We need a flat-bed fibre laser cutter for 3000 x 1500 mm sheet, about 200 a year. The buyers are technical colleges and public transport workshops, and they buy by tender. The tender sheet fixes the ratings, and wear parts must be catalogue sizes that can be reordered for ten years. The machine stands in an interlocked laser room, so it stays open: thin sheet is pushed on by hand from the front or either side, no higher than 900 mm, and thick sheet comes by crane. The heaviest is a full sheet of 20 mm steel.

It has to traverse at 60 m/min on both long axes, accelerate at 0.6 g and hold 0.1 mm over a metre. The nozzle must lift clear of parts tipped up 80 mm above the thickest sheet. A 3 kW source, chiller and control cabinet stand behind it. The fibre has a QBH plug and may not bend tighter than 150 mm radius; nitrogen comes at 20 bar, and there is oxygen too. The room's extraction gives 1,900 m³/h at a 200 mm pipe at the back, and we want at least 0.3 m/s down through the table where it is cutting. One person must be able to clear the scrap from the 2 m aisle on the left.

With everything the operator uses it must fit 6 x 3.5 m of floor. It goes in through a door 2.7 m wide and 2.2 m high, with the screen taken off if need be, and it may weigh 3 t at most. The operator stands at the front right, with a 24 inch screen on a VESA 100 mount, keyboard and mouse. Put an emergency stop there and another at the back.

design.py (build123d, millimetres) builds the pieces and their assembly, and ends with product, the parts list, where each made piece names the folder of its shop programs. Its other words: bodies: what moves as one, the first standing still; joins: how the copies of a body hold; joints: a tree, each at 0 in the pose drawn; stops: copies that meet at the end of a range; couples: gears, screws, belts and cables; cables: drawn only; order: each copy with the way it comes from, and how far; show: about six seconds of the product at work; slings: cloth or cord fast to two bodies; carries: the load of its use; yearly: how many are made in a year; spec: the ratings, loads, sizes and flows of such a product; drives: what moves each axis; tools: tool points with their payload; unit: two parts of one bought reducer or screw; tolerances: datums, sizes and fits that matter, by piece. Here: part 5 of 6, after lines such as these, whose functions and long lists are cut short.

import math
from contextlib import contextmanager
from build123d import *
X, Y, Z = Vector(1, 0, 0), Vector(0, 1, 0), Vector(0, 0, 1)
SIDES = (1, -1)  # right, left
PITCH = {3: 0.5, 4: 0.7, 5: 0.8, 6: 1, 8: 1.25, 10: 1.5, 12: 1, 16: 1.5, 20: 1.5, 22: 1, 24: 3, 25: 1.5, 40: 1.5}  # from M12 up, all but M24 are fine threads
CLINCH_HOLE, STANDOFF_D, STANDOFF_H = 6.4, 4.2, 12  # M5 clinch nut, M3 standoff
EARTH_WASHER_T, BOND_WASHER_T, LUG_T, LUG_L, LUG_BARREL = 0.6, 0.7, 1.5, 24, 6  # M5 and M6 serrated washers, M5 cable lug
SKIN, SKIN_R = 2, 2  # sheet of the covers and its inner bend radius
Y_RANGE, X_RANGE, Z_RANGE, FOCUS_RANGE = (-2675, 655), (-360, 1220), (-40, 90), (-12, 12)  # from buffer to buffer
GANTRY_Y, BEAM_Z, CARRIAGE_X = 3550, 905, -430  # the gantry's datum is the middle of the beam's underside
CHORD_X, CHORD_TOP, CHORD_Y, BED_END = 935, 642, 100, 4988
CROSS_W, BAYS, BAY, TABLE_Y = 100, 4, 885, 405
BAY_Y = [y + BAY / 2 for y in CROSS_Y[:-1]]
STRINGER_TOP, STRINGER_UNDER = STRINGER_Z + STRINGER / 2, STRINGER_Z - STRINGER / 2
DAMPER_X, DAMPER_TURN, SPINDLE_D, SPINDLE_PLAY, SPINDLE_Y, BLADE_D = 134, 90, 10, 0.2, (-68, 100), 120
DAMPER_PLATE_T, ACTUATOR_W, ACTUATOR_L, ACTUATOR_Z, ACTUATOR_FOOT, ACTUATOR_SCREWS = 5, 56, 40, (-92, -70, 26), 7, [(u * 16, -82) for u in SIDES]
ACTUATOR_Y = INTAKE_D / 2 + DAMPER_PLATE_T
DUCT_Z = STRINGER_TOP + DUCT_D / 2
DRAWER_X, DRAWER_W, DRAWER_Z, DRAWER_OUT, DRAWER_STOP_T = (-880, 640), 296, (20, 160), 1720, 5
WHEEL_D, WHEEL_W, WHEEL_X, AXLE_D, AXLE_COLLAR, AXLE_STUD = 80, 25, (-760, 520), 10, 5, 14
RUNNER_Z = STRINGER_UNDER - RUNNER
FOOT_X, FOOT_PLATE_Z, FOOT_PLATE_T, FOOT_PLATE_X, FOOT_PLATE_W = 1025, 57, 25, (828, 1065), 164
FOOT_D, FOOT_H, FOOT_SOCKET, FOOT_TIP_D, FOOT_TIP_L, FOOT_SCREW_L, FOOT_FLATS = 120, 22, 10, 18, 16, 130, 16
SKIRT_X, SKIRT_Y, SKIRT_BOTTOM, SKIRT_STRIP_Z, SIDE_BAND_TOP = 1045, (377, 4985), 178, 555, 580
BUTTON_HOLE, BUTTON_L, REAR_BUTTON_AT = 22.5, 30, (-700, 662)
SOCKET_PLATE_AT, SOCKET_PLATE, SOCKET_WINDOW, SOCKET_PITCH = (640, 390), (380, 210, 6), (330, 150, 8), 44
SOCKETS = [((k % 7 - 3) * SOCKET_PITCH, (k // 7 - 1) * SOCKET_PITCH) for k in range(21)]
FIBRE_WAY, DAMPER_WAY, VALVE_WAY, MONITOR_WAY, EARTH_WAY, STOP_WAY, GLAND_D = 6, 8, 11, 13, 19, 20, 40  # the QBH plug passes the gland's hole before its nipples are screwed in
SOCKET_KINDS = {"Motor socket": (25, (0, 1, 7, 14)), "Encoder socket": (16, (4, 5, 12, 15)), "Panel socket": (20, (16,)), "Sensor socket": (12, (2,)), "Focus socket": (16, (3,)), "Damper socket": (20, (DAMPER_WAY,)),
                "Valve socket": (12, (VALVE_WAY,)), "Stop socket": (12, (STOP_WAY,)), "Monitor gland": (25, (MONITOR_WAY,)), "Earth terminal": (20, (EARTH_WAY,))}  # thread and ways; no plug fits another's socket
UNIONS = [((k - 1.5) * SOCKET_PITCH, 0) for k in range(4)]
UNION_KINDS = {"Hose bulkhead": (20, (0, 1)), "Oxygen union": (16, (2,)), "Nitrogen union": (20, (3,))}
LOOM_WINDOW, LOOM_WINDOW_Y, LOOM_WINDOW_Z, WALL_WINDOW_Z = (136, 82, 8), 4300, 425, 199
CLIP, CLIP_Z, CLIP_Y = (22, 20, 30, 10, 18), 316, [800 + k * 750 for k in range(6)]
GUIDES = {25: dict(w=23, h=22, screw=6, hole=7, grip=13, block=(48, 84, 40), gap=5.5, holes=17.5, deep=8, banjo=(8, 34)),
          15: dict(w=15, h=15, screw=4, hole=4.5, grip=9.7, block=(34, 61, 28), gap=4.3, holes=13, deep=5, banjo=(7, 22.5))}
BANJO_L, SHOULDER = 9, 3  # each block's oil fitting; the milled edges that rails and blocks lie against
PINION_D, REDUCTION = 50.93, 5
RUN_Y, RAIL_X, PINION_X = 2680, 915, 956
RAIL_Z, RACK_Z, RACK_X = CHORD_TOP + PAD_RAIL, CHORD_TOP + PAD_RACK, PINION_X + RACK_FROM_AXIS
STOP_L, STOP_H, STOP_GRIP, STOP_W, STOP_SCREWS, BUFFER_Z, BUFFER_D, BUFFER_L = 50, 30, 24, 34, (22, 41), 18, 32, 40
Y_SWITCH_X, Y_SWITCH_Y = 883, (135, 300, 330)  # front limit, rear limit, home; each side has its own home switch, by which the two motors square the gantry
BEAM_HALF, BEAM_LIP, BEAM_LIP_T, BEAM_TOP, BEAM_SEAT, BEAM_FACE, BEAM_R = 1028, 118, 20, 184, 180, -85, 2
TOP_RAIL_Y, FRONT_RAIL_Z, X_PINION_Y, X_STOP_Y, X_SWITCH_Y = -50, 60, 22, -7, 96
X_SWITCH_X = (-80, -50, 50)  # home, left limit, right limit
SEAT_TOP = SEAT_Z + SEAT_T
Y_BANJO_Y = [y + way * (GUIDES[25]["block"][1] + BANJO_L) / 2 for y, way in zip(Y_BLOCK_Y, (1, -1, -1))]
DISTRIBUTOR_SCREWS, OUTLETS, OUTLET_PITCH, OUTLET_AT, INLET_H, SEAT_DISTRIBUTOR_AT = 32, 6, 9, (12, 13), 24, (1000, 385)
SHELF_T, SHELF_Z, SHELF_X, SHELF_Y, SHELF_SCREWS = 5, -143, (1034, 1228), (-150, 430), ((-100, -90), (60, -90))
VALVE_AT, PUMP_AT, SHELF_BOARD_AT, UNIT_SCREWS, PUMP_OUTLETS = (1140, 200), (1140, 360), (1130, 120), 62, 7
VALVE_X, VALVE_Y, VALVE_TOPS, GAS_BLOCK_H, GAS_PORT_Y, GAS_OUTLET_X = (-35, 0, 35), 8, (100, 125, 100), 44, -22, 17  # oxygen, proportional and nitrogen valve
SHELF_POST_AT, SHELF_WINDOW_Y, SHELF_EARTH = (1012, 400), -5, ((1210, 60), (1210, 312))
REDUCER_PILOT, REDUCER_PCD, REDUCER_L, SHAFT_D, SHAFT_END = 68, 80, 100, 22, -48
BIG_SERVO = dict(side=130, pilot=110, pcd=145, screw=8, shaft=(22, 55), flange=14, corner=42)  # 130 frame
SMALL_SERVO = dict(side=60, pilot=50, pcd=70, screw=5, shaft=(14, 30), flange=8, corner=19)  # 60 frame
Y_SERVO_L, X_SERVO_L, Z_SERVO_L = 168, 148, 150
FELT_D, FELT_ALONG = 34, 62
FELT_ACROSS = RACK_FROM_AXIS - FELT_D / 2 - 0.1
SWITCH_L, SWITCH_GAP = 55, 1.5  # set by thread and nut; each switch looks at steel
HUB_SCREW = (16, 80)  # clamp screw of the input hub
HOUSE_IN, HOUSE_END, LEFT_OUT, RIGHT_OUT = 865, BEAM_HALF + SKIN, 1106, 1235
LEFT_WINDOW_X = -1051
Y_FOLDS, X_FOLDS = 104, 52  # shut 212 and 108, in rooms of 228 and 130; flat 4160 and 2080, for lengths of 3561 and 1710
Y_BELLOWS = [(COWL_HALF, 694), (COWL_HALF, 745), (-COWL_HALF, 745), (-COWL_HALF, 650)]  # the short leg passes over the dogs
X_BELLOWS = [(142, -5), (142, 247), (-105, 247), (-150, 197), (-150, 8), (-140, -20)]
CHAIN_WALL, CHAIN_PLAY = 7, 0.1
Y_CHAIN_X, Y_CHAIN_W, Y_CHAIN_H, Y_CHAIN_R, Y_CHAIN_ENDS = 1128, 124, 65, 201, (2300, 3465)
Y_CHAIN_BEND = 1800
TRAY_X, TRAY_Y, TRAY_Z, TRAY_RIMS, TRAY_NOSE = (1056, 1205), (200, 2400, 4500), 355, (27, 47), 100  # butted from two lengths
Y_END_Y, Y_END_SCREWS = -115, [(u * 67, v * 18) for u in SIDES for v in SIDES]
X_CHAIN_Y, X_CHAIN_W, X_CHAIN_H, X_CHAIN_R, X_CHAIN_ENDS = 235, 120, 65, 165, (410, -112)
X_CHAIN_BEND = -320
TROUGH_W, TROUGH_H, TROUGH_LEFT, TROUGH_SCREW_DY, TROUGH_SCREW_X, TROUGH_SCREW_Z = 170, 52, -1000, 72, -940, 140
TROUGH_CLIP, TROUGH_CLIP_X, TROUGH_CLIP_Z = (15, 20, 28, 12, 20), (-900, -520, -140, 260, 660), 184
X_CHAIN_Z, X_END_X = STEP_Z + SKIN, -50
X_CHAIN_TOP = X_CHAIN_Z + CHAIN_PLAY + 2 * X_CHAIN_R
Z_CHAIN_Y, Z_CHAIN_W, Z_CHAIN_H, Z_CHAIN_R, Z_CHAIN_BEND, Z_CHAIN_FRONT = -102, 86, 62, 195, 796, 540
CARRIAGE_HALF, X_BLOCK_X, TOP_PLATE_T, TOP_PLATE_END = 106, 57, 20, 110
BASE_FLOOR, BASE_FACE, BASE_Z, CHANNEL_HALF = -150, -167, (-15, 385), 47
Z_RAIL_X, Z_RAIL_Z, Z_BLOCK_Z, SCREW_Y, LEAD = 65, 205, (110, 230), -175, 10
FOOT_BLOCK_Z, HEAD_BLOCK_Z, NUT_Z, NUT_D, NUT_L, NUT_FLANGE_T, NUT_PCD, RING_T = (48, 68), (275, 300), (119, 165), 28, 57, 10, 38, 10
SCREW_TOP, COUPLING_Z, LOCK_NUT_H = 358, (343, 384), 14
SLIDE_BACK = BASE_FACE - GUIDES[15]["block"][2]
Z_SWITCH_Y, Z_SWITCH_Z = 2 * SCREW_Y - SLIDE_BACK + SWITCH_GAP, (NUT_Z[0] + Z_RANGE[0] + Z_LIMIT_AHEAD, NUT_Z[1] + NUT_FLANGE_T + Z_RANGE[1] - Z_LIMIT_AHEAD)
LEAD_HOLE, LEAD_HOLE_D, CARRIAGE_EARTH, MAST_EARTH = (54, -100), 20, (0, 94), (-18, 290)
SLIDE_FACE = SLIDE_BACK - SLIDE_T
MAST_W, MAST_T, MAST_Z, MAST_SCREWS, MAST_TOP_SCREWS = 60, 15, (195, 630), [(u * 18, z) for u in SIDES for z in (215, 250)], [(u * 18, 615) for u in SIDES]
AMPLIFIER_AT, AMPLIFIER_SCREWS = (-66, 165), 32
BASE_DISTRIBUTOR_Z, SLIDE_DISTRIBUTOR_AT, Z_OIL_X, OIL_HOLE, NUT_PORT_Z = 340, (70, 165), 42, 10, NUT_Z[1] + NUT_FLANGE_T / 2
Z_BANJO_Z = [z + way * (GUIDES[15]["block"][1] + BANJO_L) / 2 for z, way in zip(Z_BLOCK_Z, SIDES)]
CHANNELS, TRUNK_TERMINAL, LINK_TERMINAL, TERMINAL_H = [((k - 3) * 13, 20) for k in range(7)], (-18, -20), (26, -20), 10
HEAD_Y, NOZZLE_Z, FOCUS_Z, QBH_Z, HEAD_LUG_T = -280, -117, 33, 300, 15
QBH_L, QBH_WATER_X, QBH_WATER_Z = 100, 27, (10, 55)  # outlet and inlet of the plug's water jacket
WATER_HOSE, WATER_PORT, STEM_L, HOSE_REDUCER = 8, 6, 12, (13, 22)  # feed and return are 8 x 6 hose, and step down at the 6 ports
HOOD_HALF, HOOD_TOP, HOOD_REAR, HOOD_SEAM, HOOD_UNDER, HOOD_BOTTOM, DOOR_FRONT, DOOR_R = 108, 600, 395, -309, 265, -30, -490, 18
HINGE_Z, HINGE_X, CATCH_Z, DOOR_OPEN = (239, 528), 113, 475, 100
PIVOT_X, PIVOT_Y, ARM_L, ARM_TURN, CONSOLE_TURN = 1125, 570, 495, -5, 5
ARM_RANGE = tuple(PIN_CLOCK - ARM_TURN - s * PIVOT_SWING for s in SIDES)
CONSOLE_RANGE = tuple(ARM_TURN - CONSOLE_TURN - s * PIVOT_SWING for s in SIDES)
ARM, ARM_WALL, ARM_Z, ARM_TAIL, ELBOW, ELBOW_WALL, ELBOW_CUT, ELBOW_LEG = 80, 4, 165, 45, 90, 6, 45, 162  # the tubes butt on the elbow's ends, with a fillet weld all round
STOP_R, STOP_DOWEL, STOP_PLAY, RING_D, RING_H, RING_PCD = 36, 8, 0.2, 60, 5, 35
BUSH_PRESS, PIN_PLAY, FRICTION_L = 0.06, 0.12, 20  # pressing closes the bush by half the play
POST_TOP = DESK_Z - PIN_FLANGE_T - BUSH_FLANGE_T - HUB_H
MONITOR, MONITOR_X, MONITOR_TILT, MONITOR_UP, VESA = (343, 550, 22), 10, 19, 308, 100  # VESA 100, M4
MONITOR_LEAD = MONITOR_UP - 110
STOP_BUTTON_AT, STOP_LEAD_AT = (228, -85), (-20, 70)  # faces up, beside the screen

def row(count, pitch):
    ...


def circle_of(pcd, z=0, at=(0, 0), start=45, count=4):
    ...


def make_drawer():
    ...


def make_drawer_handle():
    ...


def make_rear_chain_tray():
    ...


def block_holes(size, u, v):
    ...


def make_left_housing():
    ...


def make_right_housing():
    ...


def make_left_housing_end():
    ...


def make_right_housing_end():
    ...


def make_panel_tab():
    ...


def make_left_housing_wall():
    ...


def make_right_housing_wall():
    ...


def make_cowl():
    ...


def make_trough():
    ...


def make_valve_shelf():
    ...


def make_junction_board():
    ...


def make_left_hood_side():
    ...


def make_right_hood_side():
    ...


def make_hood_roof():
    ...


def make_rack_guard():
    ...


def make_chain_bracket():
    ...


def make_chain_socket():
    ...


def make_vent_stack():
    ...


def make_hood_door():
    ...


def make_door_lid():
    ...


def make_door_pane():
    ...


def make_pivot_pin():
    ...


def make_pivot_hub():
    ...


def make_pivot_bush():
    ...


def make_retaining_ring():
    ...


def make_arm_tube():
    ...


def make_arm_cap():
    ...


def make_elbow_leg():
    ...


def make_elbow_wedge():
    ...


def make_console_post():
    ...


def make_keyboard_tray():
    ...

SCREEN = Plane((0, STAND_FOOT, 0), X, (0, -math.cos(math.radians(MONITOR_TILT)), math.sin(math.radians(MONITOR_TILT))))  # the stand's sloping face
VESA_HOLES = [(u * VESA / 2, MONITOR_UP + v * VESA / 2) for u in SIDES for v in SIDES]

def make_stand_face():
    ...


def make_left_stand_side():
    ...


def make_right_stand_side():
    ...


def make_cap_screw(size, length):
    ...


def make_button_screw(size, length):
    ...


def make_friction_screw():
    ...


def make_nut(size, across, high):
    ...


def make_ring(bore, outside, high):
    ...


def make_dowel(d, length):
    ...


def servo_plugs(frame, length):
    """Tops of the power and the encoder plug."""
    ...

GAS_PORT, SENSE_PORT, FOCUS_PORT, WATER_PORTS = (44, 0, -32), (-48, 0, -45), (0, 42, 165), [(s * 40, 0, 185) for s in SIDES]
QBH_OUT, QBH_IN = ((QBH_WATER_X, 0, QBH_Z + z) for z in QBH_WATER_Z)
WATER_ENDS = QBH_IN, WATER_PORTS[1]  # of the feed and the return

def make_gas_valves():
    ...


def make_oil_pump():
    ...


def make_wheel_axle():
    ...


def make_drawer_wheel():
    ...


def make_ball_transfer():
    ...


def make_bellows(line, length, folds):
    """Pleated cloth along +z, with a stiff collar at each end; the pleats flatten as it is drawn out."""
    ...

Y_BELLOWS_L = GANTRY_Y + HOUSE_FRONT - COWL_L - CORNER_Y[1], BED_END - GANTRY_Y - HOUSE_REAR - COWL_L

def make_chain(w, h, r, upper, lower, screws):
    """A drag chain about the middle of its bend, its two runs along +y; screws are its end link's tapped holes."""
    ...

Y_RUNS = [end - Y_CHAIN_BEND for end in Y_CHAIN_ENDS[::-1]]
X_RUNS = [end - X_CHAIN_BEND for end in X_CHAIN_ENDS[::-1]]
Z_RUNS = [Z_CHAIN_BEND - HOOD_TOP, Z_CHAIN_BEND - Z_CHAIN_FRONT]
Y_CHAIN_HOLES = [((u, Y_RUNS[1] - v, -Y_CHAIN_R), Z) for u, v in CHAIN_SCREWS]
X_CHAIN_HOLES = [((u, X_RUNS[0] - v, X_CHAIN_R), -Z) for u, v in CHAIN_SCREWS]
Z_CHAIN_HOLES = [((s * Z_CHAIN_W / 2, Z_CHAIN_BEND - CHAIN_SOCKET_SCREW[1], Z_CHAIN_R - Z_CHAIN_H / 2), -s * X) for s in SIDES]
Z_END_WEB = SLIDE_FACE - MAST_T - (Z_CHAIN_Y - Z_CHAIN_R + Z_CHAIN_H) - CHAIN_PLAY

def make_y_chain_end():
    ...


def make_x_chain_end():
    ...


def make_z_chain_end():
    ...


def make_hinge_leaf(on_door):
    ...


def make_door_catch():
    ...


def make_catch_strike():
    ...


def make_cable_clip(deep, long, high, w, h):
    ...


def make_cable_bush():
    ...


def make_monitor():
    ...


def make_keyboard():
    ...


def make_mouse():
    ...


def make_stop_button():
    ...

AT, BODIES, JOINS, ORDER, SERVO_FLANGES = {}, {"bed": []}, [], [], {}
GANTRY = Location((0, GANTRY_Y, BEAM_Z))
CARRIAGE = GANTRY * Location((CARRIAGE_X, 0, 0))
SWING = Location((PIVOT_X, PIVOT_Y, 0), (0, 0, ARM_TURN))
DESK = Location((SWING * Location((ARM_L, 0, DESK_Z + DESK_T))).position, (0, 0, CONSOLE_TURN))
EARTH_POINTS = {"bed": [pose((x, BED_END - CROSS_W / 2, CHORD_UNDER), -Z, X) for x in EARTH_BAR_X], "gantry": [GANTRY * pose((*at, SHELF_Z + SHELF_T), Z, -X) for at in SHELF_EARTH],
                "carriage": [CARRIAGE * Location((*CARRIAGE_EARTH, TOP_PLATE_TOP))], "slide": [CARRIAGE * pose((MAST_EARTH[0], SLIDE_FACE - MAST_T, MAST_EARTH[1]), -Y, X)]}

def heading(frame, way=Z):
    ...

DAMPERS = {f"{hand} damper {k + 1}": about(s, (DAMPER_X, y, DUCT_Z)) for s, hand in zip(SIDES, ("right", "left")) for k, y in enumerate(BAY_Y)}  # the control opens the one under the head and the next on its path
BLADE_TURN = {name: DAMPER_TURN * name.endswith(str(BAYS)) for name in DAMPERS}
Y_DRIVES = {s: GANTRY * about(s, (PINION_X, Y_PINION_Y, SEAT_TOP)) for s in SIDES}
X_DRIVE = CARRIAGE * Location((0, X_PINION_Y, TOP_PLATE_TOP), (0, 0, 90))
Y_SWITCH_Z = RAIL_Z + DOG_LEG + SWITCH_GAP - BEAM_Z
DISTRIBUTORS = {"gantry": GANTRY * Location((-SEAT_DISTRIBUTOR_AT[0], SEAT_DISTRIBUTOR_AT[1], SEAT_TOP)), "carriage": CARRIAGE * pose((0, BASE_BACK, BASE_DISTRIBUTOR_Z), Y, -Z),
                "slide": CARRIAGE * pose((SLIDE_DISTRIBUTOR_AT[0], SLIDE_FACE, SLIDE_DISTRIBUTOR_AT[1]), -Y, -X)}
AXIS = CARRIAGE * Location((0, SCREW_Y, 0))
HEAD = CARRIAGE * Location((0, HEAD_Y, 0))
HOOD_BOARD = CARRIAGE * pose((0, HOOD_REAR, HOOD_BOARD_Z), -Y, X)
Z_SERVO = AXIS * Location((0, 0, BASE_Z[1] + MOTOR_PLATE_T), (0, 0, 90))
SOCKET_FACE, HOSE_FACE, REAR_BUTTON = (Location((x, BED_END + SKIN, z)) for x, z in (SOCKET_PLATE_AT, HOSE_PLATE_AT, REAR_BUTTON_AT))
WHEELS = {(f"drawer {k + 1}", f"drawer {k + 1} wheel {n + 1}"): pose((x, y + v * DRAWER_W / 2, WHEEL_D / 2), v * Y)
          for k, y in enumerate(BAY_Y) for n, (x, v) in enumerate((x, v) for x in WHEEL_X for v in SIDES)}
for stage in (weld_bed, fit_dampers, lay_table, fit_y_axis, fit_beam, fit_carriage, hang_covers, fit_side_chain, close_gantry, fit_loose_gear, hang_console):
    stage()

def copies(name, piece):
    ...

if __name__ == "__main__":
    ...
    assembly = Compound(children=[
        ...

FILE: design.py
        *copies("Rear chain tray", make_rear_chain_tray()),  # Rear chain tray
        *copies("Tray screw", make_cap_screw(6, 16)),  # Tray screw
        *copies("Y chain", make_chain(Y_CHAIN_W, Y_CHAIN_H, Y_CHAIN_R, *Y_RUNS, Y_CHAIN_HOLES)),  # Y chain
        *copies("Y chain end", make_y_chain_end()),  # Y chain end
        *copies("Chain screw", make_button_screw(5, 8)),  # Chain screw
        *copies("Shelf post", make_ring(8.4, 16, SHELF_Z - SEAT_TOP)),  # Shelf post
        *copies("Valve shelf", make_valve_shelf()),  # Valve shelf
        *copies("Standoff", make_ring(3, STANDOFF_D, STANDOFF_H)),  # Standoff
        *copies("Junction board", make_junction_board()),  # Junction board
        *copies("Board screw", make_cap_screw(3, 6)),  # Board screw
        *copies("Gas valves", make_gas_valves()),  # Gas valves
        *copies("Oil pump", make_oil_pump()),  # Oil pump
        *copies("Post screw", make_cap_screw(8, 55)),  # Post screw
        *copies("Right housing", make_right_housing()),  # Right housing
        *copies("Right housing wall", make_right_housing_wall()),  # Right housing wall
        *copies("Panel tab", make_panel_tab()),  # Panel tab
        *copies("Right housing end", make_right_housing_end()),  # Right housing end
        *copies("Cowl", make_cowl()),  # Cowl
        *copies("Left housing", make_left_housing()),  # Left housing
        *copies("Left housing wall", make_left_housing_wall()),  # Left housing wall
        *copies("Left housing end", make_left_housing_end()),  # Left housing end
        *copies("Trough", make_trough()),  # Trough
        *copies("Trough clip", make_cable_clip(*TROUGH_CLIP)),  # Trough clip
        *copies("X chain", make_chain(X_CHAIN_W, X_CHAIN_H, X_CHAIN_R, *X_RUNS, X_CHAIN_HOLES)),  # X chain
        *copies("X chain end", make_x_chain_end()),  # X chain end
        *copies("Hood roof", make_hood_roof()),  # Hood roof
        *copies("Rack guard", make_rack_guard()),  # Rack guard
        *copies("Left hood side", make_left_hood_side()),  # Left hood side
        *copies("Chain socket", make_chain_socket()),  # Chain socket
        *copies("Vent stack", make_vent_stack()),  # Vent stack
        *copies("Chain bracket", make_chain_bracket()),  # Chain bracket
        *copies("Right hood side", make_right_hood_side()),  # Right hood side
        *copies("Hood door", make_hood_door()),  # Hood door
        *copies("Door lid", make_door_lid()),  # Door lid
        *copies("Hinge leaf", make_hinge_leaf(False)),  # Hinge leaf
        *copies("Door leaf", make_hinge_leaf(True)),  # Door leaf
        *copies("Door catch", make_door_catch()),  # Door catch
        *copies("Catch strike", make_catch_strike()),  # Catch strike
        *copies("Door pane", make_door_pane()),  # Door pane
        *copies("Z chain", make_chain(Z_CHAIN_W, Z_CHAIN_H, Z_CHAIN_R, *Z_RUNS, Z_CHAIN_HOLES)),  # Z chain
        *copies("Z chain end", make_z_chain_end()),  # Z chain end
        *copies("Mast washer", make_ring(6.4, 12, 1.6)),  # Mast washer
        *copies("Right beam bellows", make_bellows(X_BELLOWS, BEAM_HALF - CARRIAGE_X - HOOD_HALF, X_FOLDS)),  # Right beam bellows
        *copies("Front way bellows", make_bellows(Y_BELLOWS, Y_BELLOWS_L[0], Y_FOLDS)),  # Front way bellows
        *copies("Rear way bellows", make_bellows(Y_BELLOWS, Y_BELLOWS_L[1], Y_FOLDS)),  # Rear way bellows
        *copies("Left beam bellows", make_bellows(X_BELLOWS, BEAM_HALF + CARRIAGE_X - HOOD_HALF, X_FOLDS)),  # Left beam bellows
        *copies("Ball transfer", make_ball_transfer()),  # Ball transfer
        *copies("Drawer", make_drawer()),  # Drawer
        *copies("Drawer handle", make_drawer_handle()),  # Drawer handle
        *copies("Wheel axle", make_wheel_axle()),  # Wheel axle
        *copies("Drawer wheel", make_drawer_wheel()),  # Drawer wheel
        *copies("Wheel nut", make_nut(AXLE_D, 16, 8.4)),  # Wheel nut
        *copies("Pivot pin", make_pivot_pin()),  # Pivot pin
        *copies("Stop dowel", make_dowel(STOP_DOWEL + 0.01, 20)),  # Stop dowel
        *copies("Pivot screw", make_cap_screw(6, 12)),  # Pivot screw
        *copies("Cable bush", make_cable_bush()),  # Cable bush
        *copies("Arm tube", make_arm_tube()),  # Arm tube
        *copies("Arm cap", make_arm_cap()),  # Arm cap
        *copies("Elbow leg", make_elbow_leg()),  # Elbow leg
        *copies("Elbow wedge", make_elbow_wedge()),  # Elbow wedge
        *copies("Console post", make_console_post()),  # Console post
        *copies("Pivot hub", make_pivot_hub()),  # Pivot hub
        *copies("Pivot bush", make_pivot_bush()),  # Pivot bush
        *copies("Retaining ring", make_retaining_ring()),  # Retaining ring
        *copies("Ring screw", make_cap_screw(4, 12)),  # Ring screw
        *copies("Keyboard tray", make_keyboard_tray()),  # Keyboard tray
        *copies("Right stand side", make_right_stand_side()),  # Right stand side
        *copies("Left stand side", make_left_stand_side()),  # Left stand side
        *copies("Stand face", make_stand_face()),  # Stand face
        *copies("Monitor", make_monitor()),  # Monitor
        *copies("Stop button", make_stop_button()),  # Stop button
        *copies("Button nut", make_nut(22, 27, 6)),  # Button nut
        *copies("Friction screw", make_friction_screw()),  # Friction screw
        *copies("Keyboard", make_keyboard()),  # Keyboard
        *copies("Mouse", make_mouse()),  # Mouse
    ])

STEEL, SHEET, ALLOY = "mild steel S235", "steel DC01", "aluminium 6061-T6"
WHITE, DARK, BLUE, GREY = "#f4f4f6 paint", "#3a3a3c paint", "#1b5578 paint", "#a8a9ab paint"


def made(material, finish, *names):
    return {name: {"folder": name.lower().replace(" ", "_"), "material": material, "finish": finish} for name in names}


def standard(sizes):
    return {name: {"bought": size} for name, size in sizes.items()}


def threads(size, length, way, points, male=False):
    return [{"male": male, "d": size, "pitch": PITCH[size], "from": list(p), "to": list(Vector(p) + way * length)} for p in points]


def unit(sold_as, material, finish, **parts):
    """The parts of one bought unit, each with its grams and its threads."""
    return {name.replace("_", " "): {"bought": sold_as, "material": material, "finish": finish, "grams": grams, **({"threads": sum(cut, [])} if cut else {})} for name, (grams, *cut) in parts.items()}


def block_threads(size):
    guide = GUIDES[size]
    return threads(guide["screw"], guide["deep"], -Z, [(*at, guide["block"][2]) for at in block_holes(size, 0, 0)])


def chain_threads(holes_at):
    return [threads(5, CHAIN_WALL, way, [at]) for at, way in holes_at]


def fittings(sold_as):
    return {name: {"bought": words, "material": "brass", "finish": "nickel", "grams": grams, "threads": threads({**SOCKET_KINDS, **UNION_KINDS}[name][0], 10, -Z, [(0, 0, 0)], True)} for name, (words, grams) in sold_as.items()}


PIECES = {
    **made(STEEL, DARK, "Top chord", "Chord cap", "Cross tube", "End tube", "Leg", "Long stringer", "Short stringer", "Tie", "Frame post", "Skirt prop", "Foot plate", "Foot gusset", "Rail pad", "Mirrored rail pad", "Table edge",
           "Border beam", "Hopper", "Hopper side", "Hopper port side", "Fume duct", "Fume intake", "Damper plate", "Damper spindle", "Damper blade", "Duct cap", "Drawer runner", "Drawer hood", "Drawer stop", "Drawer", "Drawer handle",
           "Side stop", "Border", "Console bracket", "Socket plate", "Hose plate"),
    **made(STEEL, WHITE, "Skirt stiffener", "Tray bracket", "Sheet stop", "Stop finger"),
    **made(STEEL, "#3c4f57 steel", "Slat", "Slat carrier", "Ridge shield", "End shield"),
    **made(STEEL, "blackened steel", "Rail clamp", "Limit dog", "Stop block", "Jack block", "Nut housing", "Foot pad"),
    **made("steel C45", "blackened steel", "Levelling screw", "Pivot pin", "Retaining ring"),
    **made(SHEET, WHITE, "Corner cover", "Corner lid", "Corner bulkhead", "Corner stay", "Front panel", "Badge rim", "Upper skirt", "Left skirt", "Right skirt", "Rear panel", "Rear cover", "Rear deck", "Front chain tray", "Rear chain tray", "Tray nose",
           "Beam end plate", "Left housing", "Right housing", "Left housing end", "Right housing end", "Left housing wall", "Right housing wall", "Panel tab", "Cowl", "Trough",
           "Left hood side", "Right hood side", "Hood roof", "Rack guard", "Chain bracket", "Chain socket", "Vent stack", "Hood door", "Door lid"),
    **made(SHEET, BLUE, "Front band", "Side band", "Badge plate"),
    **made(STEEL, BLUE, "Badge post"),
    **made(SHEET, GREY, "Rating plate"),
    **made("PC", "#1b5578 plastic", "Door pane"),
    **made(STEEL, "zinc steel", "Valve shelf"),
    **made("aluminium 6063-T6", "aluminium", "Beam"),
    **made(ALLOY, WHITE, "Right seat base", "Left seat base", "Seat cheek", "Seat end web", "Seat cross web"),
    **made(ALLOY, "aluminium", "Reducer plate", "Top plate", "Carriage rib", "Z base", "Motor plate"),
    **made(ALLOY, "black anodised aluminium", "Slide plate", "Chain mast"),
    **made(STEEL, GREY, "Pivot hub", "Arm tube", "Arm cap", "Elbow leg", "Elbow wedge", "Console post", "Stand face", "Left stand side", "Right stand side"),
    **made(STEEL, WHITE, "Keyboard tray"),
    **made("phosphor bronze", "bronze", "Pivot bush"),
    **made("FR4", "green plastic", "Junction board"),
    **standard({
        "Rail screw": "ISO4762 M6x25", "Z rail screw": "ISO4762 M4x16", "Tray screw": "ISO4762 M6x16", "Post screw": "ISO4762 M8x55", "Mast washer": "ISO7089 M6",
        "Jack nut": "ISO4035 M6", "Hub screw": "ISO4762 M5x16", "Block screw": "ISO4762 M6x20", "Base bolt": "ISO4762 M8x30", "Beam bolt": "ISO4762 M10x40",
        "Mount screw": "ISO4762 M8x30", "Mount washer": "ISO7089 M8", "Servo screw": "ISO4762 M8x25", "Pinion screw": "ISO4762 M8x25", "Reducer screw": "ISO4762 M6x16",
        "Stop screw": "ISO4762 M6x35", "Jack block screw": "ISO4762 M5x25", "Jack screw": "ISO4026 M6x30", "Clamp screw": "ISO10642 M5x12", "Rack dowel": "ISO2338 8x40",
        "Nut screw": "ISO4762 M5x20", "Z servo screw": "ISO4762 M5x20", "Support screw": "ISO4762 M6x45", "Small screw": "ISO4762 M4x12", "Board screw": "ISO4762 M3x6",
        "Standoff": "STANDOFF M3x12", "Clinch nut": "CLINCH M5", "Cover screw": "ISO7380 M6x12", "Panel screw": "ISO7380 M5x10", "Plate screw": "ISO7380 M5x12",
        "Chain screw": "ISO7380 M5x8", "Bracket screw": "ISO4762 M8x16", "Pivot screw": "ISO4762 M6x12", "Ring screw": "ISO4762 M4x12", "Foot nut": "ISO4032 M24",
        "Switch nut": "ISO4035 M12x1", "Earth screw": "ISO4762 M5x8", "Locating dowel": "ISO2338 8x20", "Wheel nut": "ISO4032 M10",
    }),
    **unit("linear guide HGR25 x 3940 with three HGH25CA blocks and oil banjos", "steel", "steel", Y_rail=[12700], Y_block=[510, block_threads(25)]),
    **unit("linear guide HGR25 x 1840 with two HGH25CA blocks and oil banjos", "steel", "steel", X_rail=[5900], X_block=[510, block_threads(25)]),
    **unit("linear guide HGR15 x 340 with two HGH15CA blocks and oil banjos", "steel", "steel", Z_rail=[490], Z_block=[180, block_threads(15)]),
    **unit("helical rack m2 x 4000 with pinion z24, hardened and ground", "steel", "steel", Y_rack=[16000], Y_pinion=[620]),
    **unit("helical rack m2 x 1750 with pinion z24, hardened and ground", "steel", "steel", X_rack=[7000], X_pinion=[620]),
    **unit("parallel key DIN 6885 A 6 x 6 x 25", "steel", "steel", Key=[7]),

    **unit("planetary reducer 90, ratio 5, 80 N m", "steel", "aluminium", Reducer=[2900, threads(6, 14, Z, circle_of(REDUCER_PCD)), threads(8, 16, -Z, circle_of(BIG_SERVO["pcd"], REDUCER_L))],
           Reducer_output=[600, threads(8, 20, Z, [(0, 0, SHAFT_END)])], Reducer_input=[600, threads(5, 13, -Y, [(HUB_SCREW[0], -1, HUB_SCREW[1])])]),
    **unit("AC servo motor 130, 1.5 kW, 220 V 7.5 A, 7.2 N m, 2000 rpm, 17 bit encoder", "steel", "black paint", Y_servo=[5400], Y_rotor=[2100]),
    **unit("AC servo motor 130, 1 kW, 220 V 5 A, 4.8 N m, 2000 rpm, 17 bit encoder", "steel", "black paint", X_servo=[4500], X_rotor=[1700]),
    **unit("AC servo motor 60, 400 W, 220 V 2.8 A, 1.27 N m, 3000 rpm, 17 bit encoder, 24 V brake", "steel", "black paint", Z_servo=[1450], Z_rotor=[450]),
    **unit("helical felt oiling pinion m2 z16 on its M8 axle", "felt", "grey felt", Felt_pinion=[40, threads(8, 14, Z, [(0, 0, 0)], True)]),
    **unit("polyurethane buffer 32 x 40, M6 stud", "rubber", "black rubber", Buffer=[40, threads(6, 10, -Z, [(0, 0, 0)], True)]),
    **unit("rubber stop ring 17 x 27 x 10", "rubber", "black rubber", Stop_ring=[9]),
    **unit("inductive proximity switch M12, 24 V PNP, 4 mm, with lead", "brass", "nickel", Limit_switch=[30, threads(12, SWITCH_L - 5, Z, [(0, 0, 0)], True)]),
    **unit("ball screw SFU1610 x 304, C5, with flange nut", "steel", "steel", Ball_screw=[400, threads(12, LOCK_NUT_H, Z, [(0, 0, HEAD_BLOCK_Z[1])], True)], Ball_nut=[190]),
    **unit("screw support BF12 with ball bearing", "steel", "blackened steel", Lower_support=[270], Lower_bearing=[45]),
    **unit("screw support BK12 with paired angular contact bearings", "steel", "blackened steel", Upper_support=[340], Upper_bearing=[60]),
    **unit("bearing lock nut RN12, M12 x 1, with its set screw", "steel", "blackened steel", Lock_nut=[27, threads(12, LOCK_NUT_H, Z, [(0, 0, 0)])]),
    **unit("steel spacer 16 x 8.4 x 35", "steel", "zinc steel", Shelf_post=[40]),
    **unit("hardened dowel pin ISO 8734 8 m6 x 20", "hardened steel", "steel", Stop_dowel=[8]),
    **unit("set screw M8 x 20 with brass tip and locking patch", "steel", "blackened steel", Friction_screw=[6, threads(8, FRICTION_L - 3, -Z, [(0, 0, 0)], True)]),
    **unit("disc coupling 32 x 41, clamp hubs 10 and 14", "aluminium", "aluminium", Coupling=[70]),
    **unit("autofocus fibre cutting head 3 kW, QBH clamp socket, 100 / 150, with focus servo 24 V 1 A", "aluminium", "aluminium", Cutting_head=[3150], Window_drawer=[100], Focus_cell=[65], Ceramic_ring=[20], Nozzle=[20], Window=[8], Lens=[12]),
    **unit("QBH plug of the delivery fibre, water cooled, 2 l/min", "stainless steel", "steel", Fibre_plug=[450]),
    **unit("push-in reducer for 8 water hose, 6 stem, 10 bar", "brass", "nickel", Hose_reducer=[14]),
    **unit("capacitive height preamplifier 24 V 1 W", "aluminium", "aluminium", Amplifier=[90]),
    **unit("assist gas manifold 3 MPa, 24 V 20 W: oxygen solenoid with 1 MPa proportional valve (0-10 V), separate 3 MPa nitrogen solenoid, two check valves", "aluminium", "aluminium", Gas_valves=[1700]),
    **unit("central oil pump 1 litre, 24 V 20 W, with distributor", "plastic", "grey plastic", Oil_pump=[1900]),
    **unit("metering oil distributor, six outlets for 4 tube, spare ones plugged", "aluminium", "aluminium", Oil_distributor=[70]),
    **unit("damper actuator 24 V 4 W, 2 N m, 90 degrees in 1.5 s, spring return, clamp hub 10", "plastic", "grey plastic", Damper_actuator=[330], Actuator_hub=[40]),
    **unit("cast iron wheel 80 x 25, 100 kg, with ball bearings on its M10 stud axle", "steel", "blackened steel", Drawer_wheel=[520], Wheel_axle=[60, threads(AXLE_D, AXLE_STUD, -Z, [(0, 0, 0)], True)]),
    **unit("flanged ball transfer unit, 30 ball, 100 kg", "steel", "steel", Ball_transfer=[330]),
    **unit("pleated beam cover, 52 folds of 20, 108 to 1800 long, open", "fabric", "#1a1a1b fabric", Right_beam_bellows=[1100]),
    **unit("pleated beam cover, 52 folds of 20, 108 to 1800 long, half shut", "fabric", "#1a1a1b fabric", Left_beam_bellows=[1100]),
    **unit("pleated way cover, 104 folds of 20, 212 to 3680 long, open", "fabric", "#3a3a3c fabric", Front_way_bellows=[1300]),
    **unit("pleated way cover, 104 folds of 20, 212 to 3680 long, nearly shut", "fabric", "#3a3a3c fabric", Rear_way_bellows=[1300]),
    **unit("drag chain 51 x 110, R170, with brass thread inserts, strain-relief combs and steel end bracket", "PA6-GF30", "#2b2b2d plastic", Y_chain=[7300, *chain_threads(Y_CHAIN_HOLES)], Y_chain_end=[200, threads(5, 12, -Z, [(*at, 0) for at in Y_END_SCREWS])]),
    **unit("drag chain 51 x 106, R130, with brass thread inserts, strain-relief combs and steel end bracket", "PA6-GF30", "#2b2b2d plastic", X_chain=[3550, *chain_threads(X_CHAIN_HOLES)], X_chain_end=[90, threads(5, 12, Z, [(0, v * TROUGH_SCREW_DY, 0) for v in SIDES])]),
    **unit("drag chain 48 x 72, R165, with brass thread inserts, strain-relief combs and steel end bracket", "PA6-GF30", "#2b2b2d plastic", Z_chain=[2100, *chain_threads(Z_CHAIN_HOLES)], Z_chain_end=[100, threads(6, Z_END_WEB, -Y, [(x, 0, 0) for x, _ in MAST_TOP_SCREWS])]),
    **unit("weld-on door hinge 46 x 52", "steel", WHITE, Hinge_leaf=[38], Door_leaf=[30]),
    **unit("weld-on lever catch with strike", "steel", WHITE, Door_catch=[200], Catch_strike=[40]),
    **unit("edge grommet for a 136 x 82 opening", "rubber EPDM", "black rubber", Grommet=[9]),
    **unit("self-adhesive cable clip, 10 x 18", "PA6", "black plastic", Cable_clip=[9]),
    **unit("self-adhesive cable clip, 12 x 20", "PA6", "black plastic", Trough_clip=[4]),
    **fittings({"Motor socket": ("power socket M25, 4 + 4 poles, 400 V 30 A, its insert keyed to one motor", 90), "Encoder socket": ("shielded encoder socket M16, 8 poles, its insert keyed to one motor", 28),
                "Panel socket": ("circular panel socket M20, 19 poles, 60 V 3 A", 45), "Sensor socket": ("shielded socket M12, 4 poles, D coded", 16), "Focus socket": ("shielded socket M16, 12 poles, 60 V 3 A", 26),
                "Damper socket": ("circular panel socket M20, 10 poles, 60 V 5 A", 36), "Valve socket": ("shielded socket M12, 5 poles, B coded", 14), "Stop socket": ("socket M12, 8 poles, A coded", 15),
                "Monitor gland": ("split gland M25 for a lead with its plugs on", 70), "Earth terminal": ("earth feed-through terminal M20 with M8 stud", 50),
                "Hose bulkhead": ("push-in bulkhead union M20 for 8 water hose, 10 bar", 60), "Oxygen union": ("bulkhead compression union M16 for 10 hose, cleaned for oxygen, 16 bar", 40),
                "Nitrogen union": ("bulkhead compression union M20 from 12 to 10 hose, 40 bar", 65)}),
    **unit("tubular cable lug 6 mm2, M5", "copper", "nickel", Earth_lug=[3]),
    **unit("serrated lock washer DIN 6798 A 5.3", "steel", "zinc steel", Earth_lock_washer=[0.3]),
    **unit("serrated lock washer DIN 6798 A 6.4", "steel", "zinc steel", Bonding_washer=[0.4]),
    **unit("ribbed push-in cable bush for a 26 hole", "PA6", "black plastic", Cable_bush=[1]),
    **unit("split gland M40 for an armoured fibre, with its nut", "PA6", "black plastic", Fibre_gland=[45, threads(GLAND_D, 15, -Z, [(0, 0, 0)], True)], Gland_nut=[6, threads(GLAND_D, 6, Z, [(0, 0, 0)])]),
    **unit("24 inch monitor, VESA 100, 12 V 25 W", "plastic", "#18191b plastic", Monitor=[3300, threads(4, 10, Z, [(u, v - MONITOR_UP, 0) for u, v in VESA_HOLES])]),
    **unit("compact keyboard, wireless", "plastic", "#18191b plastic", Keyboard=[400]),
    **unit("mouse, wireless", "plastic", "#18191b plastic", Mouse=[95]),
    **unit("short-body emergency stop button 22, two NC contacts, 24 V 3 A, with its nut", "plastic", "#c0281e plastic", Stop_button=[60, threads(22, 16, -Z, [(0, 0, 0)], True)], Button_nut=[4, threads(22, 6, Z, [(0, 0, 0)])]),
}
PIECES["Levelling screw"]["threads"] = threads(24, FOOT_SCREW_L - FOOT_FLATS - FOOT_TIP_L, Z, [(0, 0, FOOT_TIP_L)], True)
PIECES["Foot plate"]["threads"] = threads(24, FOOT_PLATE_T, Z, [(0, 0, 0)])
for name, material, finish in (("Nozzle", "copper", "copper"), ("Ceramic ring", "ceramic", "white plastic"), ("Window", "glass", "clear"), ("Lens", "glass", "clear")):
    PIECES[name].update(material=material, finish=finish)
for axis in "XYZ":
    PIECES[axis + " chain end"].update(material="steel")


def point(frame, at=(0, 0, 0)):
    return [round(v, 2) for v in (frame * Location(at)).position]


def slide(name, on, moves, at, axis, span, **words):
    return {"name": name, "type": "slide", "on": on, "moves": moves, "at": at, "axis": list(axis), "range": list(span), **words}


def hinge(name, on, frame, axis=Z, **words):
    return {"name": name, "type": "hinge", "on": on, "moves": name, "at": point(frame), "axis": heading(frame, axis), **words}


def draught(*bays):
    """The dampers' angles with those of these bays open."""
    return {name: DAMPER_TURN * (int(name[-1]) in bays) - turn for name, turn in BLADE_TURN.items()}


DEGREES_A_MM = 360 / (math.pi * PINION_D)
RACK_DRIVES = [("right Y", "gantry", Y_DRIVES[1], "Y", -1, 1), ("left Y", "gantry", Y_DRIVES[-1], "Y", 1, 2), ("X", "carriage", X_DRIVE, "X", 1, 1)]  # label, body, frame, axis, sense, copy

# ---- Cables and hoses
FRAMES = {"bed": Location(), "gantry": GANTRY, "carriage": CARRIAGE, "slide": CARRIAGE, "arm": SWING, "console": DESK}
LANE, BEND, RISER_Y, FIBRE_BEND, CABLES = 15, 105, 20, 150, []
POWER, SIGNAL, FIBRE, WATER, GAS, OIL, EARTH = "#d8661a rubber", "black rubber", "#e8c020 rubber", "#2f7fd0 plastic", "#2a9d6a plastic", "#d9c58a plastic", "#7fb52c plastic"


def on(body, *points):
    """Corners of a run: (x, y, z) on a body, and the bend's radius if it is more than the cable's least."""
    return [(body, (FRAMES[body] * Location(p[:3])).position, p[3] if len(p) > 3 else 0) for p in points]


def lane(trunk, offset):
    """The corners of a cable that keeps its place beside a trunk's centre line."""
    ways = [(b[1] - a[1]).normalized() for a, b in zip(trunk, trunk[1:])]
    corners = []
    for (body, at, r), back, ahead in zip(trunk, ways[:1] + ways, ways + ways[-1:]):
        angle = back.get_angle(ahead)
        corners.append((body, at + offset - back * offset.dot(ahead) / (1 + back.dot(ahead)), r and r - offset.dot(ahead) / math.sin(math.radians(angle))))
        if angle > 1e-3:
            offset = offset.rotate(Axis((0, 0, 0), back.cross(ahead)), angle)
    return corners


def cable(d, finish, corners, least=0):
    ways = [(b[1] - a[1]).normalized() for a, b in zip(corners, corners[1:])]
    through, last = [], None
    for (body, at, r), back, ahead in zip(corners, ways[:1] + ways, ways + ways[-1:]):
        cut = max(r, least, 3.2 * d) * math.tan(math.radians(back.get_angle(ahead)) / 2)
        for spot, way in ((at - back * cut, back), (at + ahead * cut, ahead)):
            if last is None or (spot - last).length > 2:
                through.append([body, [round(v, 1) for v in spot], [round(v, 3) for v in way]])
                last = spot
    CABLES.append({"d": d, "finish": finish, "through": through})


def down_to(body, frame, at, drop):
    """The last two corners of a lead that comes straight onto a plug or terminal."""
    return [(body, (frame * Location((at[0], at[1], at[2] + up))).position, 0) for up in (drop, 0)]


def lay_lines():
    y_r, x_r, z_r = Y_CHAIN_R - Y_CHAIN_H / 2, X_CHAIN_R - X_CHAIN_H / 2, Z_CHAIN_R - Z_CHAIN_H / 2
    y_low, x_high = TRAY_Z + Y_CHAIN_H / 2, X_CHAIN_TOP - X_CHAIN_H / 2
    x_low, plate, beside = x_high - 2 * x_r, SOCKET_PLATE_AT[0], TROUGH_W / 2 - SKIN - TROUGH_CLIP[0] / 2
    loom = (on("bed", (plate, 4770, LOOM_WINDOW_Z), (plate, LOOM_WINDOW_Y, LOOM_WINDOW_Z, 120), (Y_CHAIN_X, LOOM_WINDOW_Y, LOOM_WINDOW_Z, BEND), (Y_CHAIN_X, 4100, LOOM_WINDOW_Z, 200), (Y_CHAIN_X, 3900, y_low, 200),
               (Y_CHAIN_X, Y_CHAIN_BEND - y_r, y_low, y_r), (Y_CHAIN_X, Y_CHAIN_BEND - y_r, y_low + 2 * y_r, y_r))
            + on("gantry", (Y_CHAIN_X, RISER_Y, y_low + 2 * y_r - BEAM_Z, BEND), (Y_CHAIN_X, RISER_Y, x_low, BEND), (Y_CHAIN_X, X_CHAIN_Y, x_low, BEND), (HOUSE_IN - 40, X_CHAIN_Y, x_low), (X_END_X, X_CHAIN_Y, x_low))
            + on("carriage", (X_CHAIN_BEND - x_r, X_CHAIN_Y, x_low, x_r), (X_CHAIN_BEND - x_r, X_CHAIN_Y, x_high, x_r), (-150, X_CHAIN_Y, x_high)))
    arch = (on("carriage", (-100, X_CHAIN_Y, x_high), (0, X_CHAIN_Y, x_high, 62), (0, Z_CHAIN_Y + z_r, x_high + 60, 60), (0, Z_CHAIN_Y + z_r, Z_CHAIN_BEND + z_r, z_r), (0, Z_CHAIN_Y - z_r, Z_CHAIN_BEND + z_r, z_r))
            + on("slide", (0, Z_CHAIN_Y - z_r, Z_CHAIN_FRONT - 15)))
    shelf_board, hood_board = GANTRY * Location((*SHELF_BOARD_AT, SHELF_Z + STANDOFF_H)), HOOD_BOARD * Location((0, 0, STANDOFF_H))
    valves, pump = (GANTRY * Location((*at, SHELF_Z + SHELF_T)) for at in (VALVE_AT, PUMP_AT))

    def inward(face, at, deep=45):
        return [("bed", (face * Location((at[0], -y, at[1]))).position, 0) for y in (4, deep + 2)]

    def socket(k, deep=45):
        return inward(SOCKET_FACE, SOCKETS[k], deep)

    def along(k):
        return lane(loom, Vector((k % 7 - 3) * LANE, 0, (k // 7 - 1) * LANE))

    def fed(k, upto=None, union=None):
        return (socket(k) if union is None else inward(HOSE_FACE, UNIONS[union], 70 - 10 * union)) + along(k)[:upto]

    def over_arch(column, tier):
        return lane(arch, Vector(0, (column - 1.5) * LANE, tier * LANE))[1:]

    def rising(k, z, union=None):
        """Leaves the loom above the shelf."""
        at = along(k)[7][1]
        return fed(k, 8, union) + on("gantry", (at.X, at.Y - GANTRY_Y, z))

    def entering(k, x):
        """Joins the loom before it leaves the right housing."""
        at = along(k)[10][1]
        return on("gantry", (x, at.Y - GANTRY_Y, at.Z - BEAM_Z)) + along(k)[10:]

    def turning(k, x):
        """Leaves the loom in the head cover."""
        at = along(k)[-1][1]
        return on("carriage", (x, at.Y - GANTRY_Y, at.Z - BEAM_Z))

    def clipped(v, up, end):
        """Runs through the trough's clips, and stays beside the cross chain until it is past the loop."""
        return on("gantry", *((x, X_CHAIN_Y + v * beside, TROUGH_CLIP_Z + up) for x in (720, end)))

    def terminal(body, frame, at, drop=22):
        return down_to(body, frame, (*at, TERMINAL_H), drop)

    def plug(body, frame, size, length, which, drop=48):
        return down_to(body, frame, servo_plugs(size, length)[which], drop)

    def lug(body, k=0, lead=16):
        return [(body, (EARTH_POINTS[body][k] * Location((0, LUG_L + out, EARTH_WASHER_T + LUG_BARREL / 2))).position, 0) for out in (lead, 0)]

    def off(corner, by):
        return [(corner[0], corner[1] + by, 0)]

    def oiler(body, frame, way):
        return down_to(body, frame, (FELT_ACROSS, way * FELT_ALONG, -6), 56)

    def outlet(body, k, lead=0):
        return [(body, (DISTRIBUTORS[body] * Location((OUTLET_AT[0] + out, row(OUTLETS, OUTLET_PITCH)[k], OUTLET_AT[1]))).position, 0) for out in (0, lead)[:1 + (lead > 0)]]

    def inlet(body, drop):
        return down_to(body, DISTRIBUTORS[body], (0, 0, INLET_H), drop)

    for which, d, finish in ((1, 11, POWER), (0, 7, SIGNAL)):
        s = 1 - 2 * which
        cable(d, finish, rising(15 - which, 110 + 8 * s) + plug("gantry", SERVO_FLANGES["right Y"], BIG_SERVO, Y_SERVO_L, which))
        cable(d, finish, fed(12 - 5 * which, 11) + clipped(s, 0, LEFT_WINDOW_X - 9) + on("gantry", (LEFT_WINDOW_X, X_CHAIN_Y + s * 5, TROUGH_CLIP_Z - 20))
              + plug("gantry", SERVO_FLANGES["left Y"], BIG_SERVO, Y_SERVO_L, 1 - which, 25))
        cable(d, finish, fed(5 - 5 * which, -1) + turning(5 - 5 * which, 10 + s * 80) + on("carriage", (s * 90, 120, x_high - LANE), (s * 90, 20, 523)) + plug("carriage", SERVO_FLANGES["X"], BIG_SERVO, X_SERVO_L, which))
        cable(d - 2 * which, finish, fed(4 - 3 * which, -1) + turning(4 - 3 * which, 10 + s * 64) + on("carriage", (s * 72, 125, x_high - LANE), (s * 72, 40, 573)) + plug("carriage", Z_SERVO, SMALL_SERVO, Z_SERVO_L, 1 - which))

    # The fibre lies in the outer tier of the Y and X chains, and takes its own way between the chains
    low, high, fibre_x = along(FIBRE_WAY), lane(loom, Vector(-3 * LANE, 0, FIBRE_BEND - x_r)), 1.5 * LANE
    cable(10, FIBRE, socket(FIBRE_WAY, 60) + [("bed", Vector(plate + SOCKETS[FIBRE_WAY][0], low[2][1].Y, low[2][1].Z), 0)] + low[2:7]
          + [("gantry", low[7][1] + Y * 42, 200), ("gantry", Vector(low[7][1].X, high[10][1].Y, high[10][1].Z), 200)] + high[10:-1]
          + on("carriage", (-44, X_CHAIN_Y - 3 * LANE, x_high + FIBRE_BEND - x_r), (fibre_x, Z_CHAIN_Y + z_r, 585), *((fibre_x, Z_CHAIN_Y + v * z_r, Z_CHAIN_BEND + z_r, z_r) for v in SIDES))
          + on("slide", (fibre_x, Z_CHAIN_Y - z_r, 505)) + down_to("slide", HEAD, (0, 0, QBH_Z + QBH_L), 35), FIBRE_BEND)
    feed, back = ((x, y, z + HOSE_REDUCER[1]) for x, y, z in WATER_ENDS)
    cable(WATER_HOSE, WATER, fed(10, -1, 1) + over_arch(2, 0) + on("slide", (QBH_WATER_X - 8, HEAD_Y - 20, 480)) + down_to("slide", HEAD, feed, 38))
    cable(WATER_PORT, WATER, down_to("slide", HEAD, QBH_OUT, -15)[::-1] + down_to("slide", HEAD, WATER_PORTS[0], 75))
    cable(WATER_HOSE, WATER, fed(8, -1, 0) + over_arch(0, 0) + down_to("slide", HEAD, back, 208))
    cable(6, SIGNAL, fed(2, -1) + over_arch(1, 1) + down_to("slide", CARRIAGE, (AMPLIFIER_AT[0], SLIDE_FACE - 20, AMPLIFIER_AT[1] + 25), 150))
    cable(7, SIGNAL, fed(3, -1) + over_arch(1, -1) + down_to("slide", HEAD, FOCUS_PORT, 260))
    bond, to_slide, to_gantry = (lug("bed", k, 30) for k in range(3))
    cable(4, EARTH, socket(EARTH_WAY)[:1] + off(bond[0], Z * -54) + bond)
    cable(4, EARTH, to_slide[::-1] + off(to_slide[0], Z * -63) + along(9)[:-1] + over_arch(1, 0) + lug("slide", lead=100))
    arrives, leaves, ends = lug("gantry", 0, 25), lug("gantry", 1, 15.5), lug("carriage", lead=14)
    cable(4, EARTH, to_gantry[::-1] + rising(EARTH_WAY, -30)[2:] + off(arrives[0], Z * 104) + arrives)
    cable(4, EARTH, leaves[::-1] + entering(EARTH_WAY, SHELF_EARTH[1][0]) + turning(EARTH_WAY, -35) + on("carriage", (-35, 305, x_high + LANE), (-35, 305, 400)) + off(ends[0], Z * 156) + ends)
    cable(4, SIGNAL, down_to("slide", CARRIAGE, (AMPLIFIER_AT[0], SLIDE_FACE - 20, AMPLIFIER_AT[1] - 25), -30)[::-1] + down_to("slide", HEAD, SENSE_PORT, 50))
    for k, union, x, z in ((17, 2, VALVE_X[0], 30), (18, 3, VALVE_X[2], -30)):  # oxygen and nitrogen
        cable(10, GAS, rising(k, z, union) + down_to("gantry", valves, (x, GAS_PORT_Y, GAS_BLOCK_H), z - SHELF_Z - SHELF_T - GAS_BLOCK_H))
    cable(10, GAS, down_to("gantry", valves, (GAS_OUTLET_X, GAS_PORT_Y, GAS_BLOCK_H), 100)[::-1] + on("gantry", (1150, X_CHAIN_Y, 90)) + entering(17, 1110) + over_arch(2, 1)
          + on("slide", (64, HEAD_Y, 400), (64, HEAD_Y, 90)) + down_to("slide", HEAD, GAS_PORT, 45))
    cable(6, SIGNAL, rising(VALVE_WAY, 55) + on("gantry", (1205, 80, 55), (1205, 208, 55)) + down_to("gantry", valves, (VALVE_X[1], VALVE_Y, VALVE_TOPS[1]), 45))
    cable(10, SIGNAL, rising(16, -40) + terminal("gantry", shelf_board, TRUNK_TERMINAL, 81))
    cable(8, SIGNAL, terminal("gantry", shelf_board, LINK_TERMINAL, 230)[::-1] + entering(16, 1090) + turning(16, -60) + on("carriage", (-60, 310, x_high + LANE)) + terminal("carriage", hood_board, TRUNK_TERMINAL, 64))
    top = Y_SWITCH_Z + SWITCH_L
    for k, y in enumerate(Y_SWITCH_Y):
        run = -100 - 6 * k
        cable(4, SIGNAL, on("gantry", (Y_SWITCH_X, y, top), (Y_SWITCH_X, y, run), (1035 + 8 * k, y, run), *[(1035 + 8 * k, 150, run)][:k]) + terminal("gantry", shelf_board, CHANNELS[k]))
    cable(4, SIGNAL, on("gantry", (-Y_SWITCH_X, Y_SWITCH_Y[2], top), (-Y_SWITCH_X, Y_SWITCH_Y[2], -80), (-1078, Y_SWITCH_Y[2], -80), (-1078, 285, 140), (-1078, 280, TROUGH_CLIP_Z + 7)) + clipped(1, 7, -1078)[::-1]
          + on("gantry", (HOUSE_IN - 40, 292, x_low), (1190, 292, x_low), (1190, 292, 0), (1215, 240, -60), (1215, 140, -80)) + terminal("gantry", shelf_board, CHANNELS[5], 41))
    for k, frame, at in ((3, valves, (VALVE_X[0], VALVE_Y, VALVE_TOPS[0])), (4, valves, (VALVE_X[2], VALVE_Y, VALVE_TOPS[2])), (6, pump, (25, -20, 190))):
        cable(4, SIGNAL, down_to("gantry", frame, at, 20)[::-1] + terminal("gantry", shelf_board, CHANNELS[k], at[2] + 8))
    for k, x in zip((0, 3, 4), X_SWITCH_X):
        cable(4, SIGNAL, down_to("carriage", CARRIAGE, (x, X_SWITCH_Y, BEAM_TOP + STOP_H + SWITCH_GAP + SWITCH_L), 98)[::-1] + terminal("carriage", hood_board, CHANNELS[k], 60))
    tail, (low, high), (hole_x, hole_y) = Z_SWITCH_Y + SWITCH_L, Z_SWITCH_Z, LEAD_HOLE
    cable(4, SIGNAL, on("carriage", (0, tail, low), (0, tail + 13, low), (0, tail + 13, low + 35), (-hole_x - 4, hole_y + 3, 190), (-hole_x - 4, hole_y + 3, 290), (-70, 60, 290), (-66, 130, 290))
          + terminal("carriage", hood_board, CHANNELS[1], 60))
    cable(4, SIGNAL, on("carriage", (0, tail, high), (0, tail + 16, high), (0, tail + 16, 298), (-56, -30, 298), (-60, 130, 298)) + terminal("carriage", hood_board, CHANNELS[2], 60))

    # Oil: the pump feeds the right seat and the three distributors
    outlets = [down_to("gantry", pump, (x, 30, 190), 25 + 6 * k)[::-1] for k, x in enumerate(row(PUMP_OUTLETS, 15))]
    banjo = RAIL_Z + GUIDES[25]["banjo"][1] + GUIDES[25]["banjo"][0] / 2 - BEAM_Z

    def y_block(s, k, z):
        return on("gantry", *((s * RAIL_X, Y_BANJO_Y[k], at) for at in (z, banjo)))

    def under_beam(s):
        return on("gantry", (s * 1042, 350, -31), (s * 1042, 133, -31), (s * RAIL_X, 133, -31)) + y_block(s, 0, -31)

    def between_cheeks(s):
        return on("gantry", (s * 1036, 335, -31), (s * 1036, 139, -31), (s * (RAIL_X - 6), 139, -31), (s * (RAIL_X - 6), 85, -31)) + y_block(s, 1, -90)

    cable(4, OIL, outlets[0] + on("gantry", (1065, 390, 77), (1050, 350, -128)) + oiler("gantry", Y_DRIVES[1], 1))
    cable(4, OIL, outlets[1] + on("gantry", (1055, 400, 83), (1040, 365, -135)) + y_block(1, 2, -135))
    cable(4, OIL, outlets[2] + on("gantry", (1042, 380, 89)) + under_beam(1))
    cable(4, OIL, outlets[3] + on("gantry", (1036, 362, 95)) + between_cheeks(1))
    cable(4, OIL, outlets[4] + on("gantry", (1000, 178, x_low + LANE), (HOUSE_IN - 40, 178, x_low + LANE)) + clipped(-1, 8, -1078) + on("gantry", (-1078, 200, TROUGH_CLIP_Z + 8), (-1078, 215, 100), (-1060, 385, -60)) + inlet("gantry", 60))
    cable(4, OIL, outlet("gantry", 0) + y_block(-1, 2, SEAT_TOP + OUTLET_AT[1]))
    cable(4, OIL, outlet("gantry", 1, 24) + on("gantry", (-PINION_X - FELT_ACROSS, 355, -128)) + oiler("gantry", Y_DRIVES[-1], -1))
    cable(4, OIL, outlet("gantry", 2, 40) + on("gantry", (-950, 380, -60)) + under_beam(-1))
    cable(4, OIL, outlet("gantry", 3, 54) + on("gantry", (-934, 362, -70)) + between_cheeks(-1))
    cable(4, OIL, outlets[5] + entering(18, 1080) + turning(18, 55) + on("carriage", (55, 200, 420), (78, 110, 400), (78, -70, 380)) + inlet("carriage", 30))
    cable(4, OIL, outlet("carriage", 0, 30) + on("carriage", (FELT_ALONG, -60, 296)) + oiler("carriage", X_DRIVE, -1))
    x_banjo, lift = X_BLOCK_X - (GUIDES[25]["block"][1] + BANJO_L) / 2, GUIDES[25]["banjo"][1]
    for s, (near, far) in zip(SIDES, ((1, 2), (5, 4))):
        cable(4, OIL, outlet("carriage", near, 14) + on("carriage", *((s * (hole_x - 3), hole_y + 4, z) for z in (275, BEAM_SEAT + lift)), *((s * x_banjo, y, BEAM_SEAT + lift) for y in (hole_y + 4, TOP_RAIL_Y - 4))))
        cable(4, OIL, outlet("carriage", far, 28) + on("carriage", *((s * hole_x, hole_y - 5, z) for z in (262, 190)), (s * x_banjo, -103, 110), (s * x_banjo, BEAM_FACE - lift + 1, FRONT_RAIL_Z + 4)))
    cable(4, OIL, outlets[6] + entering(VALVE_WAY, 1120) + over_arch(2, -1) + on("slide", (SLIDE_DISTRIBUTOR_AT[0], -252, 330)) + inlet("slide", 18))
    front, z_banjo = SLIDE_FACE - OUTLET_AT[1], BASE_FACE - GUIDES[15]["banjo"][1]
    for k, s, z, lead in ((5, 1, Z_BANJO_Z[0], 0), (4, -1, Z_BANJO_Z[0], 75), (1, -1, Z_BANJO_Z[1], 75), (0, 1, Z_BANJO_Z[1], 0)):
        cable(4, OIL, outlet("slide", k, lead) + on("slide", (s * Z_OIL_X, front, z), (s * Z_OIL_X, z_banjo, z), (s * (Z_RAIL_X - GUIDES[15]["banjo"][0] / 2), z_banjo, z)))
    cable(4, OIL, outlet("slide", 2) + on("slide", (0, front, NUT_PORT_Z), (0, SLIDE_BACK, NUT_PORT_Z)))

    for k, at in enumerate(DAMPERS.values()):  # along the ties, each side of the duct
        s, z = SIDES[k // BAYS], STRINGER_TOP + 3
        x, gland = s * (50 + 8 * (k % BAYS)), down_to("bed", at, (0, ACTUATOR_Y + ACTUATOR_L / 2, ACTUATOR_Z[1]), z - DUCT_Z - ACTUATOR_Z[1])
        cable(5, SIGNAL, socket(DAMPER_WAY, 25) + on("bed", (300, 4870 - 8 * k, 330), (150, 4810 - 8 * k, z - 15), (x, 4810 - 8 * k, z - 15), (x, 4460, z - 15), (x, 4430, z), (x, gland[0][1].Y, z)) + gland)
    screen, (button_x, button_y) = DESK * Location((MONITOR_X, 0, 0)) * SCREEN.location, STOP_BUTTON_AT
    to_button = on("console", (0, *STOP_LEAD_AT), (105, *STOP_LEAD_AT), (105, -20, -20), (button_x - 40, button_y, -20), (button_x - 10, button_y, -20))
    for k, s, d, end in ((MONITOR_WAY, -1, 7, down_to("console", screen, (0, MONITOR_LEAD, 0), -40)), (STOP_WAY, 1, 6, to_button)):
        x, z, side = SKIRT_X - SKIN - CLIP[0] / 2, CLIP_Z + 4 * s, 5 * s
        cable(d, SIGNAL, socket(k, 86) + on("bed", (x, 4900, z), (x, PIVOT_Y + side, z), (PIVOT_X, PIVOT_Y + side, z))
              + on("arm", (0, side, ARM_Z), (ARM_L, side, ARM_Z, 70), (ARM_L, side, POST_TOP - 100)) + on("console", (0, side, 20)) + end)
    cable(6, SIGNAL, socket(STOP_WAY, 30) + on("bed", (750, 4850, 460), (750, 4850, REAR_BUTTON_AT[1]), *((REAR_BUTTON_AT[0], y, REAR_BUTTON_AT[1]) for y in (4850, BED_END + SKIN - BUTTON_L))))


lay_lines()

product = {
    "name": "Open-bed fibre laser cutter 3015",
    "yearly": 200,
    "pieces": PIECES,
    "bodies": BODIES,
    "joins": JOINS,  # every screw on the gantry, the carriage and the slide is set with thread-locking compound, which is not listed

    "joints": [
        slide("Y", "bed", "gantry", point(GANTRY), Y, Y_RANGE),
        slide("X", "gantry", "carriage", point(CARRIAGE), X, X_RANGE),
        slide("Z", "carriage", "slide", point(AXIS), Z, Z_RANGE),
        slide("focus", "slide", "focus", point(HEAD, (0, 0, FOCUS_Z)), Z, FOCUS_RANGE),
        *[hinge(f"{label} {shaft}", body, frame) for label, body, frame, *_ in RACK_DRIVES for shaft in ("pinion", "rotor")],
        hinge("Z screw", "carriage", AXIS),
        hinge("door", "carriage", CARRIAGE * Location((HINGE_X, HOOD_SEAM, HINGE_Z[0])), range=[0, DOOR_OPEN], holds_by=["Door catch-1", "Catch strike-1"]),
        hinge("arm", "bed", SWING * Location((0, 0, ARM_Z)), range=list(ARM_RANGE), holds_by=["Friction screw-1", "Pivot pin-1"]),
        hinge("console", "arm", DESK, range=list(CONSOLE_RANGE), lifts_off=True, holds_by=["Friction screw-2", "Pivot pin-2"]),
        *[slide(f"drawer {k + 1}", "bed", f"drawer {k + 1}", [0, y, RUNNER_Z], -X, (0, DRAWER_OUT), comes_out=True) for k, y in enumerate(BAY_Y)],
        *[hinge(wheel, drawer, at) for (drawer, wheel), at in WHEELS.items()],
        *[hinge(name, "bed", at, Y, range=[-BLADE_TURN[name], DAMPER_TURN - BLADE_TURN[name]]) for name, at in DAMPERS.items()],
    ],
    "stops": [
        {"joint": "Y", "at": Y_RANGE[0], "between": ["Buffer-1", "Stop block-5"]}, {"joint": "Y", "at": Y_RANGE[1], "between": ["Buffer-2", "Stop block-6"]},
        {"joint": "X", "at": X_RANGE[0], "between": ["Buffer-5", "Stop block-13"]}, {"joint": "X", "at": X_RANGE[1], "between": ["Buffer-6", "Stop block-14"]},
        {"joint": "Z", "at": Z_RANGE[0], "between": ["Stop ring-1", "Ball nut-1"]}, {"joint": "Z", "at": Z_RANGE[1], "between": ["Stop ring-2", "Ball nut-1"]},
        *[{"joint": name, "at": end, "between": [f"Stop dowel-{2 * k}", f"Pivot hub-{k}"]} for k, name, span in ((1, "arm", ARM_RANGE), (2, "console", CONSOLE_RANGE)) for end in span],
        *[{"joint": f"drawer {k + 1}", "at": 0, "between": [f"Drawer stop-{k + 1}", f"Drawer-{k + 1}"]} for k in range(BAYS)],
    ],
